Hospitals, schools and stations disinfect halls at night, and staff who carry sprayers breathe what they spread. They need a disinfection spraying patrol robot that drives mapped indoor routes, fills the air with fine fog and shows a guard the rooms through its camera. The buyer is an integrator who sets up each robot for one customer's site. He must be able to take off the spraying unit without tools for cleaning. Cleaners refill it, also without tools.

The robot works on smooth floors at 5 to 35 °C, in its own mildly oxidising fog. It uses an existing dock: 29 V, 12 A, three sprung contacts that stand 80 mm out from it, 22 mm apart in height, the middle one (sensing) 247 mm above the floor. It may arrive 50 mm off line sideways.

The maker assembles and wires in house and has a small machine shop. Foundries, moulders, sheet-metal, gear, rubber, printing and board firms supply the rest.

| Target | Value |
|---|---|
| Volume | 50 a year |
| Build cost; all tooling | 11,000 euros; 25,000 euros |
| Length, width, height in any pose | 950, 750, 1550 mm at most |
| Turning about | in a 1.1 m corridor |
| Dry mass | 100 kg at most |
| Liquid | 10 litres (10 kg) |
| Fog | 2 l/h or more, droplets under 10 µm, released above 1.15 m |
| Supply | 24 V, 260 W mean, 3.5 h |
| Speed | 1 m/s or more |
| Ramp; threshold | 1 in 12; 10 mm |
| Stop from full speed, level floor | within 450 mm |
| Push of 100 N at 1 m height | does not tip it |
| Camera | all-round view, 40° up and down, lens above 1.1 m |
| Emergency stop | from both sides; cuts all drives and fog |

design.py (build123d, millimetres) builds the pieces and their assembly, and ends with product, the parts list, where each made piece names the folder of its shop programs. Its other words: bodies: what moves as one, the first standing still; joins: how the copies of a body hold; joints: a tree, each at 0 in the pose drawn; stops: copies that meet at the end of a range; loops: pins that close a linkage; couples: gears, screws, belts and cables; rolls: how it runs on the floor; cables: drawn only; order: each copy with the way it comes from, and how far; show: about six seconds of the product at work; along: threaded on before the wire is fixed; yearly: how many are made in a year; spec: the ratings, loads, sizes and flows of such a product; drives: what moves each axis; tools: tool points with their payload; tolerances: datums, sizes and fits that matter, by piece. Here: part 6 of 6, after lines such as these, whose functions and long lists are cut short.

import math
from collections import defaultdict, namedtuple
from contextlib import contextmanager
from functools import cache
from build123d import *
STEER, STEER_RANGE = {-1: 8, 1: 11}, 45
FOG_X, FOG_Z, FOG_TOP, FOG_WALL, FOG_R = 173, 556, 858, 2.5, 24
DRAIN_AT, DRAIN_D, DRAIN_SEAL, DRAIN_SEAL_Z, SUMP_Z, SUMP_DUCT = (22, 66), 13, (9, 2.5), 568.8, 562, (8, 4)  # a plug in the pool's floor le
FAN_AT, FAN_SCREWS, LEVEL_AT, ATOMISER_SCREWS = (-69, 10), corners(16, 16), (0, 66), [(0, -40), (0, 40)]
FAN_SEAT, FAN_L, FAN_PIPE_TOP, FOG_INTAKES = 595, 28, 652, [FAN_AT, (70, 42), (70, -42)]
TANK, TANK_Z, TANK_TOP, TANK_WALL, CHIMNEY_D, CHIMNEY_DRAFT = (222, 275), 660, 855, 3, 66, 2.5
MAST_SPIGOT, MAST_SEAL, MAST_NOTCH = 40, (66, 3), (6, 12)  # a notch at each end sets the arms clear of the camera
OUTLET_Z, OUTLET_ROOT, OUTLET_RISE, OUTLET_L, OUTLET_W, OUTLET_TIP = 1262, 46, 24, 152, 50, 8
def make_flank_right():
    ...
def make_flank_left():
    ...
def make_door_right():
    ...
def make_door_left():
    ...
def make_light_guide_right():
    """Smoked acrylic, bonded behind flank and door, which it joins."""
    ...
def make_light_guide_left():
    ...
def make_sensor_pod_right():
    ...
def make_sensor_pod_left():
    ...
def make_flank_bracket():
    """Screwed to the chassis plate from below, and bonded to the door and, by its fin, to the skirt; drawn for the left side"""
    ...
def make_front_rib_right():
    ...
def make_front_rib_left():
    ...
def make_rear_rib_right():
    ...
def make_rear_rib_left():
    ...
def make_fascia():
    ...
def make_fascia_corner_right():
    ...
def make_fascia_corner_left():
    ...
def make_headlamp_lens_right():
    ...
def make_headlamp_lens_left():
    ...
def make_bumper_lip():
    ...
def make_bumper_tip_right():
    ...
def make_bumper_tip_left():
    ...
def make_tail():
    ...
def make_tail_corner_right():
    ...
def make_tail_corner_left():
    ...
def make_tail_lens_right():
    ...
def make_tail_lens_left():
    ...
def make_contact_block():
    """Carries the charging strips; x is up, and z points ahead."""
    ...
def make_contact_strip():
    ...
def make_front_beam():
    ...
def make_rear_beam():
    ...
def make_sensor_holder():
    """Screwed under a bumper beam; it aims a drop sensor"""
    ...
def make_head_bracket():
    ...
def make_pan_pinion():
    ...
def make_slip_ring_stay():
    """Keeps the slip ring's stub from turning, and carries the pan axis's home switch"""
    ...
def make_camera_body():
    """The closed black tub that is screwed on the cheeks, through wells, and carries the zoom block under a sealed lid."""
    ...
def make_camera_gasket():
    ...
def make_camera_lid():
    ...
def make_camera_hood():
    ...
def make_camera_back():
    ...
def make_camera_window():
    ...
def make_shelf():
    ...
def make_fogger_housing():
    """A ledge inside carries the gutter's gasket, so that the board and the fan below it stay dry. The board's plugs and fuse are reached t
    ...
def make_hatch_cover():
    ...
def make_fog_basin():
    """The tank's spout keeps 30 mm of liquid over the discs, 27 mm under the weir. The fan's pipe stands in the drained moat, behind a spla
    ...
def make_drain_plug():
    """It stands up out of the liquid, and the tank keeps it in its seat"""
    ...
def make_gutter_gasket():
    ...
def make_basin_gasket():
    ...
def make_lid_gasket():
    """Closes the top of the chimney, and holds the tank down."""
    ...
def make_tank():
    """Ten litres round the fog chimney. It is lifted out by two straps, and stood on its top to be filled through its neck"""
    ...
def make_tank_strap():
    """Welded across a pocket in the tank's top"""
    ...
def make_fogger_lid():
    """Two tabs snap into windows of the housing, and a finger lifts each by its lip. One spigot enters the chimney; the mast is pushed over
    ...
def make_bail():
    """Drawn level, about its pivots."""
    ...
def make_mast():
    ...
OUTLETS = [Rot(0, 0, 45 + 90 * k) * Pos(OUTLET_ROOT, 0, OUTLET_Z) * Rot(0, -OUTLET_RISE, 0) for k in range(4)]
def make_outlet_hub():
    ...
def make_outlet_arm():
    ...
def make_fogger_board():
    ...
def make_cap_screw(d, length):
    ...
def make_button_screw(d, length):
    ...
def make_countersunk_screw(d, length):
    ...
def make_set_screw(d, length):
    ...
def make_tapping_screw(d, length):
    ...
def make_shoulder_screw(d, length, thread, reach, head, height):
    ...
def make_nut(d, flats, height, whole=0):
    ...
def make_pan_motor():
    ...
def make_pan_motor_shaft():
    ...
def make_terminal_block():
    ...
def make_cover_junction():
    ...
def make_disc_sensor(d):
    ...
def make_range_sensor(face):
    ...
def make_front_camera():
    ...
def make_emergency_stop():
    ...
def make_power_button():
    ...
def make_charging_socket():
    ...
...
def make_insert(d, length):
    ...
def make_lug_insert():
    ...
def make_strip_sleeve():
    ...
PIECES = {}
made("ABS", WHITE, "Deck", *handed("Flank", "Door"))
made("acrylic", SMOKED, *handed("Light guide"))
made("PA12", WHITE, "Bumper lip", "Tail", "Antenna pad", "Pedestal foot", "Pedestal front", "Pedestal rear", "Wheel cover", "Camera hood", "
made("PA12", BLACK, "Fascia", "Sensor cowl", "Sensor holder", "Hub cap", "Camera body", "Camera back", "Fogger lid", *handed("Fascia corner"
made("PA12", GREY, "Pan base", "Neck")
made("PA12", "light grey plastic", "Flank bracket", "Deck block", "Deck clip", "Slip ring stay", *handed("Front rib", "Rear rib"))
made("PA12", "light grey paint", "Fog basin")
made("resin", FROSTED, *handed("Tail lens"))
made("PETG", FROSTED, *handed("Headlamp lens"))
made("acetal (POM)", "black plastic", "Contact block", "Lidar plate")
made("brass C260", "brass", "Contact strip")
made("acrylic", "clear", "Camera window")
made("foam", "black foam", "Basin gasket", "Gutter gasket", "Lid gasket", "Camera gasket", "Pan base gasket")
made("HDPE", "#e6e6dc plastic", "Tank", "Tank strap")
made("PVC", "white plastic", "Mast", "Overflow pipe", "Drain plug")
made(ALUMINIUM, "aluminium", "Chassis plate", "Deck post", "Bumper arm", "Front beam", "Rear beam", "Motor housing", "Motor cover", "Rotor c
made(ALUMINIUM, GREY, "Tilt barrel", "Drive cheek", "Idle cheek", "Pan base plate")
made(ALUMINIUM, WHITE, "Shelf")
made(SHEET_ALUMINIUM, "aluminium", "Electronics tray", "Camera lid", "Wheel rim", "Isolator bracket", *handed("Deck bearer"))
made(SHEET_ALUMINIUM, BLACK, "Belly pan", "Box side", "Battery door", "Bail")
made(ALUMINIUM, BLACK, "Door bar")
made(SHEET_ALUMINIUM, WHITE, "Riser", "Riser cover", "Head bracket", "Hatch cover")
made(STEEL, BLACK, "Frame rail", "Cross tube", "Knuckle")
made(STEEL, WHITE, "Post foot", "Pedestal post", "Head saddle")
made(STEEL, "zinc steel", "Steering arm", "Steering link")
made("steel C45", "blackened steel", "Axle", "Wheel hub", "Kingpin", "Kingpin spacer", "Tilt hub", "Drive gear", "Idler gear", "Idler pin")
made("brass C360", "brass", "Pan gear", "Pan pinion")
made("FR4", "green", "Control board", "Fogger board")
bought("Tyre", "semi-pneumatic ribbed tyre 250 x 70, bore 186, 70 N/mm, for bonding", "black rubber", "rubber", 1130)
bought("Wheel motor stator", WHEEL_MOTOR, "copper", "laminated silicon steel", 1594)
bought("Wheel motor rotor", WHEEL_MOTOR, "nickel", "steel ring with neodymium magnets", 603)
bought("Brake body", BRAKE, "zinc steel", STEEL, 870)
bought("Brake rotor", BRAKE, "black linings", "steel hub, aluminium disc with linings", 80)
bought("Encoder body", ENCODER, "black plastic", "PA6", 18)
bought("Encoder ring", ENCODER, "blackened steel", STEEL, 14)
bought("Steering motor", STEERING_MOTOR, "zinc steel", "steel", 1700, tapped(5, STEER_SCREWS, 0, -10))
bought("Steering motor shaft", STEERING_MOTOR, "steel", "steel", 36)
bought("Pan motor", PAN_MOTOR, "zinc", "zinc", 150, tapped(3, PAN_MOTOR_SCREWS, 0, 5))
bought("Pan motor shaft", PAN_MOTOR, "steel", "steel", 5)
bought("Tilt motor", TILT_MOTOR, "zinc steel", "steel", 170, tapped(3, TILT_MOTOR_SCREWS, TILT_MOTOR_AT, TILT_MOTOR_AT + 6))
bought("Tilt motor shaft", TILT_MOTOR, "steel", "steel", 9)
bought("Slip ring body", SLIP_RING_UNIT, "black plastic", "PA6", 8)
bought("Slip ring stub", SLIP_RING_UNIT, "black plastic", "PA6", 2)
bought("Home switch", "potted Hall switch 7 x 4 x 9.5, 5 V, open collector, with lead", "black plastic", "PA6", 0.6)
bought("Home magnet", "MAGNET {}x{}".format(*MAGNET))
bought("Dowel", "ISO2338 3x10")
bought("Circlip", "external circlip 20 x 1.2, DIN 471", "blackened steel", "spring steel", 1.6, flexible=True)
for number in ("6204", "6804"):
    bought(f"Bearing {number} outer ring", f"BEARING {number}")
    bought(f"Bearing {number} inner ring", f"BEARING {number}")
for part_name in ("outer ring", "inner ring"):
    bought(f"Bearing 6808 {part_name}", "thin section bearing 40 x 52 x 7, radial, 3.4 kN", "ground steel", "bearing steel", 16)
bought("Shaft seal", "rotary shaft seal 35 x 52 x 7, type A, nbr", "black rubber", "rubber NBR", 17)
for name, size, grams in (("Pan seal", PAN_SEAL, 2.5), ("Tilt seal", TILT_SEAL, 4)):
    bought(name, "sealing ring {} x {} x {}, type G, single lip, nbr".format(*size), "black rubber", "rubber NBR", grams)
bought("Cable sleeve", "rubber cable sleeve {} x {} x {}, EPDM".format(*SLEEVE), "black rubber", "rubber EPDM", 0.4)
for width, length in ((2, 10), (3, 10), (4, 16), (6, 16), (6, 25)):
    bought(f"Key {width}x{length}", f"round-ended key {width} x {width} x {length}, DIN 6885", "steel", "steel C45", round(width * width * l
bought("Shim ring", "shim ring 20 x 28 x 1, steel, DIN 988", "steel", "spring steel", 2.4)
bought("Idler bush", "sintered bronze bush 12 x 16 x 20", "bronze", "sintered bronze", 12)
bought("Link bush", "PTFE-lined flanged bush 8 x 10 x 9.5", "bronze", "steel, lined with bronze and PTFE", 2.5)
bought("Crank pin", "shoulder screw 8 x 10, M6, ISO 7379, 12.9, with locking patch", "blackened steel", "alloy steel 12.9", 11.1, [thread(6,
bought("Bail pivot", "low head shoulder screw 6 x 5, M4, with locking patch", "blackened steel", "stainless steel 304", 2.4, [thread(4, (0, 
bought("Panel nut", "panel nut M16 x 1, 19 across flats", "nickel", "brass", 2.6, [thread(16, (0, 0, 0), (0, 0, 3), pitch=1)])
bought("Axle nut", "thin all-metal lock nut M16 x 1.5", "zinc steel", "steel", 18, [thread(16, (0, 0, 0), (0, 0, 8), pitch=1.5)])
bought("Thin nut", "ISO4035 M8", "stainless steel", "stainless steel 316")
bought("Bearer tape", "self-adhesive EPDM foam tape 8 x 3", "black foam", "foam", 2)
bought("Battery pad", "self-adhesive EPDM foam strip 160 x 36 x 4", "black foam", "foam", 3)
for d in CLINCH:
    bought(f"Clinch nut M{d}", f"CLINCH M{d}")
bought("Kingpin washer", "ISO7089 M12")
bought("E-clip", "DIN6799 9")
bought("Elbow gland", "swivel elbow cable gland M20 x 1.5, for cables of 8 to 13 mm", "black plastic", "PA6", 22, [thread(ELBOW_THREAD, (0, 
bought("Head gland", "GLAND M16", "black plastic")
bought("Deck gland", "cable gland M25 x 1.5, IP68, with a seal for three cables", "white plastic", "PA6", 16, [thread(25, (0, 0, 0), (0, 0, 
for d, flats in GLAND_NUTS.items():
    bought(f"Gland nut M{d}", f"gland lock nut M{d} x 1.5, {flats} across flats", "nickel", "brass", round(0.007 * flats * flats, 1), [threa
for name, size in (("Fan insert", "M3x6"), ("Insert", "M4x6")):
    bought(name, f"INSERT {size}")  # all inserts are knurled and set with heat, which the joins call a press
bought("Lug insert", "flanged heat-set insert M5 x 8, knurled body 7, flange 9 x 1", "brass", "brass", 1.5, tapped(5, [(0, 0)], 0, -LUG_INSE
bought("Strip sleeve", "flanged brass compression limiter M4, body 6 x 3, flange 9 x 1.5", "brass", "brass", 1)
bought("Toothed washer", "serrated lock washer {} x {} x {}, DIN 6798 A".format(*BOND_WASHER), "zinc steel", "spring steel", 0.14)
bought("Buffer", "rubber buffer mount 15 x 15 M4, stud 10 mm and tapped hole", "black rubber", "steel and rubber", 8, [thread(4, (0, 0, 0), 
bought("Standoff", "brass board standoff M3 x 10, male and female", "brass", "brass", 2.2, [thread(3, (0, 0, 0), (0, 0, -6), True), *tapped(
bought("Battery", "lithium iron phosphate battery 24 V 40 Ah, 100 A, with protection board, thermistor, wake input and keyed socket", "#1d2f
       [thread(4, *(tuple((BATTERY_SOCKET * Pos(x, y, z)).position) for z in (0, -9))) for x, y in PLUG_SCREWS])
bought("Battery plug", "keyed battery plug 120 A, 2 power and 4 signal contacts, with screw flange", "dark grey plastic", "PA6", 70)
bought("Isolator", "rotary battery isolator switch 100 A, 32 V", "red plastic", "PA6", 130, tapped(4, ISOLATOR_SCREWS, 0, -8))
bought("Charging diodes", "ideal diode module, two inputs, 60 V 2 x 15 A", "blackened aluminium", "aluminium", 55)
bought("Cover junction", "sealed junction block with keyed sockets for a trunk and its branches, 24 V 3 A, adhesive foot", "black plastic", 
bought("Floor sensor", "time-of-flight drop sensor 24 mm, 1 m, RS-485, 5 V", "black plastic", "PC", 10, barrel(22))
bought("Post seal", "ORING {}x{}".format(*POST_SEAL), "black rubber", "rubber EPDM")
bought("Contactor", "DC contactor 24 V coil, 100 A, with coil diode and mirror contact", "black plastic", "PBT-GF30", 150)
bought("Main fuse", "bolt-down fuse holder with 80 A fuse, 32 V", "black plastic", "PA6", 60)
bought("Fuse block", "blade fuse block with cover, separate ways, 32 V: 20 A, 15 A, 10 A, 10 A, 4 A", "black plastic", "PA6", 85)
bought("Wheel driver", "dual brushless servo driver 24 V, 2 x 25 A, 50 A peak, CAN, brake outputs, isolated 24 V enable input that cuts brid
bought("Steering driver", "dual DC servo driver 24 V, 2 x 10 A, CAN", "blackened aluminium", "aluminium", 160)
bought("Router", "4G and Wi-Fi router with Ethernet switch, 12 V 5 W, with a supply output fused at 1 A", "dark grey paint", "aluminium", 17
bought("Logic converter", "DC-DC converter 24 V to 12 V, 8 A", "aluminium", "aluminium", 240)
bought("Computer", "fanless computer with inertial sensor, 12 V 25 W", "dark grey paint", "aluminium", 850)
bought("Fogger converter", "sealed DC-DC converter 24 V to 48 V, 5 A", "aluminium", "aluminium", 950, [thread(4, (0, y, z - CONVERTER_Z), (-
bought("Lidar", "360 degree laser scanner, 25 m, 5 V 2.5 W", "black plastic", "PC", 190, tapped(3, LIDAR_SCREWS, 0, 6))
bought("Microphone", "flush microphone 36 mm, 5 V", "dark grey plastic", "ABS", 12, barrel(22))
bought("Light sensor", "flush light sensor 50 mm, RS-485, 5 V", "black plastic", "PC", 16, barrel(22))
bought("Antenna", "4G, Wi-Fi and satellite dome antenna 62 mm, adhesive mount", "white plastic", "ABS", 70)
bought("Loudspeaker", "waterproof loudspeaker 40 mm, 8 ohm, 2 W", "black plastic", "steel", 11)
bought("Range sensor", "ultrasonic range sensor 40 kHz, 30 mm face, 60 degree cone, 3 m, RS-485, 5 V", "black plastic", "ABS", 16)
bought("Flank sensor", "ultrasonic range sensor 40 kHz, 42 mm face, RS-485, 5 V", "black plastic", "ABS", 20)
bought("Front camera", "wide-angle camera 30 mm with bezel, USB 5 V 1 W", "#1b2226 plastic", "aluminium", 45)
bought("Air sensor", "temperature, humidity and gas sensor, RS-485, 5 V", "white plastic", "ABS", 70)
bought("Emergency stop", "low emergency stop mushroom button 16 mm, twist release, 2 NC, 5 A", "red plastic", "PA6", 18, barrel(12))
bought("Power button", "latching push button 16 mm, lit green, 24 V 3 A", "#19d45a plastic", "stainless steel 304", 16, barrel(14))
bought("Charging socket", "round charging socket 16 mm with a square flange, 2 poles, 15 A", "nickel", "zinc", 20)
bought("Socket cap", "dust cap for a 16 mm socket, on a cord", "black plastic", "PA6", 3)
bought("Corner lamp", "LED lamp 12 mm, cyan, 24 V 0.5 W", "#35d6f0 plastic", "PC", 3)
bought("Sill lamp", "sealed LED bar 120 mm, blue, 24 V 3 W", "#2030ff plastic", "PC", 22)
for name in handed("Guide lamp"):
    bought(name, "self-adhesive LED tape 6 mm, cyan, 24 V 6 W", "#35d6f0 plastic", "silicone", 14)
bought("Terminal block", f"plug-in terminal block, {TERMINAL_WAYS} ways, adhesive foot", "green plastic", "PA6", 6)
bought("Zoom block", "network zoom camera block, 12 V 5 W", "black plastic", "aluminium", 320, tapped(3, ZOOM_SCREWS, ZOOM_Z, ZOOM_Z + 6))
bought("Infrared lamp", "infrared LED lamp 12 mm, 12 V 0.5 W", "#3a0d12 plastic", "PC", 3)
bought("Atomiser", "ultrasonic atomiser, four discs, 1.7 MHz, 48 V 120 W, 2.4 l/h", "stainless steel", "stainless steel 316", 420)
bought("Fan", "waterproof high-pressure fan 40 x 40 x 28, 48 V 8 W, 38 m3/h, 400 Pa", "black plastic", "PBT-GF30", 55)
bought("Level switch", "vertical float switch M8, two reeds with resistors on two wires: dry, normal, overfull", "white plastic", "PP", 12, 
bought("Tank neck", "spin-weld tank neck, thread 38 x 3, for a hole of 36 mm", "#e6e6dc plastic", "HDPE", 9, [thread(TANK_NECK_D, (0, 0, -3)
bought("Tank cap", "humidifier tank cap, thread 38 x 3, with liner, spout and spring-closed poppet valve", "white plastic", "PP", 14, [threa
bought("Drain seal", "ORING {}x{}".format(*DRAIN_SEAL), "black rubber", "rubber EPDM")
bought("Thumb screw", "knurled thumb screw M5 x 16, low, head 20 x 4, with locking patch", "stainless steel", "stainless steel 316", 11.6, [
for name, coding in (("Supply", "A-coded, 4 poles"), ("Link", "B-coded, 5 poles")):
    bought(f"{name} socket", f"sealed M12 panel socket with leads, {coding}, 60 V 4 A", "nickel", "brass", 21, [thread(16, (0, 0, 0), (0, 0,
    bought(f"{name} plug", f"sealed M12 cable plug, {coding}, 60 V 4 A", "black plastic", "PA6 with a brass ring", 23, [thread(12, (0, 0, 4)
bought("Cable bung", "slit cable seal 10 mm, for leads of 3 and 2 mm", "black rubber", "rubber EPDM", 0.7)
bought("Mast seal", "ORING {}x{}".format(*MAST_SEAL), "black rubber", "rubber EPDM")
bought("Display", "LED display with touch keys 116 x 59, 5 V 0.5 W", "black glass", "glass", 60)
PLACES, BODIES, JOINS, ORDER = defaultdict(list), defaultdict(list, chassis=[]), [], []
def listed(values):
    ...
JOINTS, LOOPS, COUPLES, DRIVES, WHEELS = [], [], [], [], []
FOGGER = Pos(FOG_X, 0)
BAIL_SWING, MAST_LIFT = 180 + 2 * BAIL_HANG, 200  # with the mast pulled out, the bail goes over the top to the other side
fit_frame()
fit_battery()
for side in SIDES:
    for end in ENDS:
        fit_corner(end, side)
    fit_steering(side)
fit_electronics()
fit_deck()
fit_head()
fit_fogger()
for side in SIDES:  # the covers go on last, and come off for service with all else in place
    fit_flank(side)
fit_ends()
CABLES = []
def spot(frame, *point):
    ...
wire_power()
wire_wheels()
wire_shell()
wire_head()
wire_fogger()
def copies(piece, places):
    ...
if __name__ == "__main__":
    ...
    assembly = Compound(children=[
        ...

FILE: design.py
        *copies(make_terminal_block(), PLACES["Terminal block"]),  # Terminal block
        *copies(make_slip_ring_stay(), PLACES["Slip ring stay"]),  # Slip ring stay
        *copies(make_pan_motor(), PLACES["Pan motor"]),  # Pan motor
        *copies(make_pan_motor_shaft(), PLACES["Pan motor shaft"]),  # Pan motor shaft
        *copies(make_countersunk_screw(3, 10), PLACES["Countersunk screw M3x10, thread lock"]),  # Countersunk screw M3x10, thread lock
        *copies(make_pan_pinion(), PLACES["Pan pinion"]),  # Pan pinion
        *copies(make_set_screw(3, 4), PLACES["Set screw M3x4, thread lock"]),  # Set screw M3x4, thread lock
        *copies(make_head_bracket(), PLACES["Head bracket"]),  # Head bracket
        *copies(make_button_screw(6, 12), PLACES["Button screw M6x12, thread lock"]),  # Button screw M6x12, thread lock
        *copies(make_camera_body(), PLACES["Camera body"]),  # Camera body
        *copies(make_zoom_block(), PLACES["Zoom block"]),  # Zoom block
        *copies(make_lamp(), PLACES["Infrared lamp"]),  # Infrared lamp
        *copies(make_camera_window(), PLACES["Camera window"]),  # Camera window
        *copies(make_camera_gasket(), PLACES["Camera gasket"]),  # Camera gasket
        *copies(make_camera_lid(), PLACES["Camera lid"]),  # Camera lid
        *copies(make_cap_screw(3, 8), PLACES["Cap screw M3x8, A4, thread lock"]),  # Cap screw M3x8, A4, thread lock
        *copies(make_camera_hood(), PLACES["Camera hood"]),  # Camera hood
        *copies(make_camera_back(), PLACES["Camera back"]),  # Camera back
        *copies(make_fogger_converter(), PLACES["Fogger converter"]),  # Fogger converter
        *copies(make_button_screw(4, 10), PLACES["Button screw M4x10, thread lock"]),  # Button screw M4x10, thread lock
        *copies(make_shelf(), PLACES["Shelf"]),  # Shelf
        *copies(make_air_sensor(), PLACES["Air sensor"]),  # Air sensor
        *copies(make_cap_screw(3, 10), PLACES["Cap screw M3x10, nylon patch"]),  # Cap screw M3x10, nylon patch
        *copies(make_countersunk_screw(5, 12), PLACES["Countersunk screw M5x12, thread lock"]),  # Countersunk screw M5x12, thread lock
        *copies(make_fogger_housing(), PLACES["Fogger housing"]),  # Fogger housing
        *copies(make_display(), PLACES["Display"]),  # Display
        *copies(make_fogger_board(), PLACES["Fogger board"]),  # Fogger board
        *copies(make_hatch_cover(), PLACES["Hatch cover"]),  # Hatch cover
        *copies(make_thumb_screw(5, 16, 20, 4), PLACES["Thumb screw"]),  # Thumb screw
        *copies(make_round_socket(), PLACES["Supply socket"]),  # Supply socket
        *copies(make_round_socket(), PLACES["Link socket"]),  # Link socket
        *copies(make_round_plug(), PLACES["Supply plug"]),  # Supply plug
        *copies(make_round_plug(), PLACES["Link plug"]),  # Link plug
        *copies(make_tapping_screw(2.9, 9.5), PLACES["Tapping screw 2.9x9.5"]),  # Tapping screw 2.9x9.5
        *copies(make_gutter_gasket(), PLACES["Gutter gasket"]),  # Gutter gasket
        *copies(make_fog_basin(), PLACES["Fog basin"]),  # Fog basin
        *copies(make_insert(3, 6), PLACES["Fan insert"]),  # Fan insert
        *copies(make_fan(), PLACES["Fan"]),  # Fan
        *copies(make_cap_screw(3, 35), PLACES["Cap screw M3x35, A4, thread lock"]),  # Cap screw M3x35, A4, thread lock
        *copies(make_level_switch(), PLACES["Level switch"]),  # Level switch
        *copies(make_nut(8, 13, 4), PLACES["Thin nut"]),  # Thin nut
        *copies(make_atomiser(), PLACES["Atomiser"]),  # Atomiser
        *copies(make_cable_bung(), PLACES["Cable bung"]),  # Cable bung
        *copies(make_basin_gasket(), PLACES["Basin gasket"]),  # Basin gasket
        *copies(make_tank(), PLACES["Tank"]),  # Tank
        *copies(make_tank_strap(), PLACES["Tank strap"]),  # Tank strap
        *copies(make_tank_neck(), PLACES["Tank neck"]),  # Tank neck
        *copies(make_tank_cap(), PLACES["Tank cap"]),  # Tank cap
        *copies(make_drain_plug(), PLACES["Drain plug"]),  # Drain plug
        *copies(make_o_ring(*DRAIN_SEAL), PLACES["Drain seal"]),  # Drain seal
        *copies(make_insert(4, 6), PLACES["Insert"]),  # Insert
        *copies(make_bail(), PLACES["Bail"]),  # Bail
        *copies(make_shoulder_screw(6, 5, 4, 6, 10, 2), PLACES["Bail pivot"]),  # Bail pivot
        *copies(make_fogger_lid(), PLACES["Fogger lid"]),  # Fogger lid
        *copies(make_lid_gasket(), PLACES["Lid gasket"]),  # Lid gasket
        *copies(make_o_ring(*MAST_SEAL), PLACES["Mast seal"]),  # Mast seal
        *copies(make_mast(), PLACES["Mast"]),  # Mast
        *copies(make_outlet_hub(), PLACES["Outlet hub"]),  # Outlet hub
        *copies(make_outlet_arm(), PLACES["Outlet arm"]),  # Outlet arm
        *copies(make_light_guide_right(), PLACES["Light guide right"]),  # Light guide right
        *copies(make_flank_right(), PLACES["Flank right"]),  # Flank right
        *copies(make_door_right(), PLACES["Door right"]),  # Door right
        *copies(make_guide_lamp_right(), PLACES["Guide lamp right"]),  # Guide lamp right
        *copies(make_sensor_pod_right(), PLACES["Sensor pod right"]),  # Sensor pod right
        *copies(make_range_sensor(42), PLACES["Flank sensor"]),  # Flank sensor
        *copies(make_flank_bracket(), PLACES["Flank bracket"]),  # Flank bracket
        *copies(make_lug_insert(), PLACES["Lug insert"]),  # Lug insert
        *copies(make_sill_lamp(), PLACES["Sill lamp"]),  # Sill lamp
        *copies(make_front_rib_right(), PLACES["Front rib right"]),  # Front rib right
        *copies(make_cover_junction(), PLACES["Cover junction"]),  # Cover junction
        *copies(make_rear_rib_right(), PLACES["Rear rib right"]),  # Rear rib right
        *copies(make_emergency_stop(), PLACES["Emergency stop"]),  # Emergency stop
        *copies(make_light_guide_left(), PLACES["Light guide left"]),  # Light guide left
        *copies(make_flank_left(), PLACES["Flank left"]),  # Flank left
        *copies(make_door_left(), PLACES["Door left"]),  # Door left
        *copies(make_guide_lamp_left(), PLACES["Guide lamp left"]),  # Guide lamp left
        *copies(make_sensor_pod_left(), PLACES["Sensor pod left"]),  # Sensor pod left
        *copies(make_front_rib_left(), PLACES["Front rib left"]),  # Front rib left
        *copies(make_rear_rib_left(), PLACES["Rear rib left"]),  # Rear rib left
        *copies(make_fascia(), PLACES["Fascia"]),  # Fascia
        *copies(make_bumper_lip(), PLACES["Bumper lip"]),  # Bumper lip
        *copies(make_fascia_corner_right(), PLACES["Fascia corner right"]),  # Fascia corner right
        *copies(make_bumper_tip_right(), PLACES["Bumper tip right"]),  # Bumper tip right
        *copies(make_lamp(), PLACES["Corner lamp"]),  # Corner lamp
        *copies(make_headlamp_lens_right(), PLACES["Headlamp lens right"]),  # Headlamp lens right
        *copies(make_range_sensor(30), PLACES["Range sensor"]),  # Range sensor
        *copies(make_fascia_corner_left(), PLACES["Fascia corner left"]),  # Fascia corner left
        *copies(make_bumper_tip_left(), PLACES["Bumper tip left"]),  # Bumper tip left
        *copies(make_headlamp_lens_left(), PLACES["Headlamp lens left"]),  # Headlamp lens left
        *copies(make_front_camera(), PLACES["Front camera"]),  # Front camera
        *copies(make_contact_block(), PLACES["Contact block"]),  # Contact block
        *copies(make_contact_strip(), PLACES["Contact strip"]),  # Contact strip
        *copies(make_strip_sleeve(), PLACES["Strip sleeve"]),  # Strip sleeve
        *copies(make_power_button(), PLACES["Power button"]),  # Power button
        *copies(make_charging_socket(), PLACES["Charging socket"]),  # Charging socket
        *copies(make_front_beam(), PLACES["Front beam"]),  # Front beam
        *copies(make_sensor_holder(), PLACES["Sensor holder"]),  # Sensor holder
        *copies(make_disc_sensor(24), PLACES["Floor sensor"]),  # Floor sensor
        *copies(make_tail(), PLACES["Tail"]),  # Tail
        *copies(make_tail_corner_right(), PLACES["Tail corner right"]),  # Tail corner right
        *copies(make_tail_lens_right(), PLACES["Tail lens right"]),  # Tail lens right
        *copies(make_tail_corner_left(), PLACES["Tail corner left"]),  # Tail corner left
        *copies(make_tail_lens_left(), PLACES["Tail lens left"]),  # Tail lens left
        *copies(make_rear_beam(), PLACES["Rear beam"]),  # Rear beam
        *copies(make_socket_cap(), PLACES["Socket cap"]),  # Socket cap
    ])

product = {
    "name": "Disinfection spraying patrol robot",
    "yearly": 50,
    "pieces": PIECES,
    "bodies": dict(BODIES),
    "joins": JOINS,
    "joints": JOINTS,  # steering and tilt end at the controller's limits, without hard stops
    "loops": LOOPS,
    "couples": COUPLES,
    "stops": [*({"joint": "bail", "at": end, "between": ["Bail-1", "Fogger housing-1"]} for end in (0, -BAIL_SWING)), {"joint": "mast", "at": 0, "between": ["Mast-1", "Fogger lid-1"]}],
    "rolls": {"along": [1, 0, 0], "wheels": WHEELS},
    "drives": DRIVES,
    "cables": CABLES,
    "order": ORDER,
    "tolerances": {"together": [["Pan base", "Pan base plate"]]},
    "tools": [{"on": "Tank-1", "at": [FOG_X, 0, (TANK_Z + TANK_TOP) / 2], "payload_kg": 10}],
    "show": [{"move": {"right steering": -STEER[-1], "left steering": -STEER[1]}, "seconds": 0.6},
             {"light": True, "move": {"roll": 500, "pan": 120, "tilt": -20}, "seconds": 2},
             {"move": {"right steering": 30 - STEER[-1], "left steering": STEER_RANGE - STEER[1], "pan": -100, "tilt": 30}, "seconds": 1.6},
             {"move": {"right steering": -STEER_RANGE - STEER[-1], "left steering": -30 - STEER[1], "pan": 0, "tilt": 0}, "seconds": 1.2},
             {"move": {"right steering": 0, "left steering": 0}, "seconds": 0.6}],
    "spec": {"grams": 82000,
             "volts": 24, "watts": 260, "run_hours": 3.5,
             "flows": [{"of": "air", "bar": 0.001, "in": listed(spot(FOGGER, *FAN_AT, FAN_SEAT + 10)), "out": listed(spot(FOGGER * OUTLETS[0], OUTLET_L - 5, 0, 0)), "bore": 5}]},
}
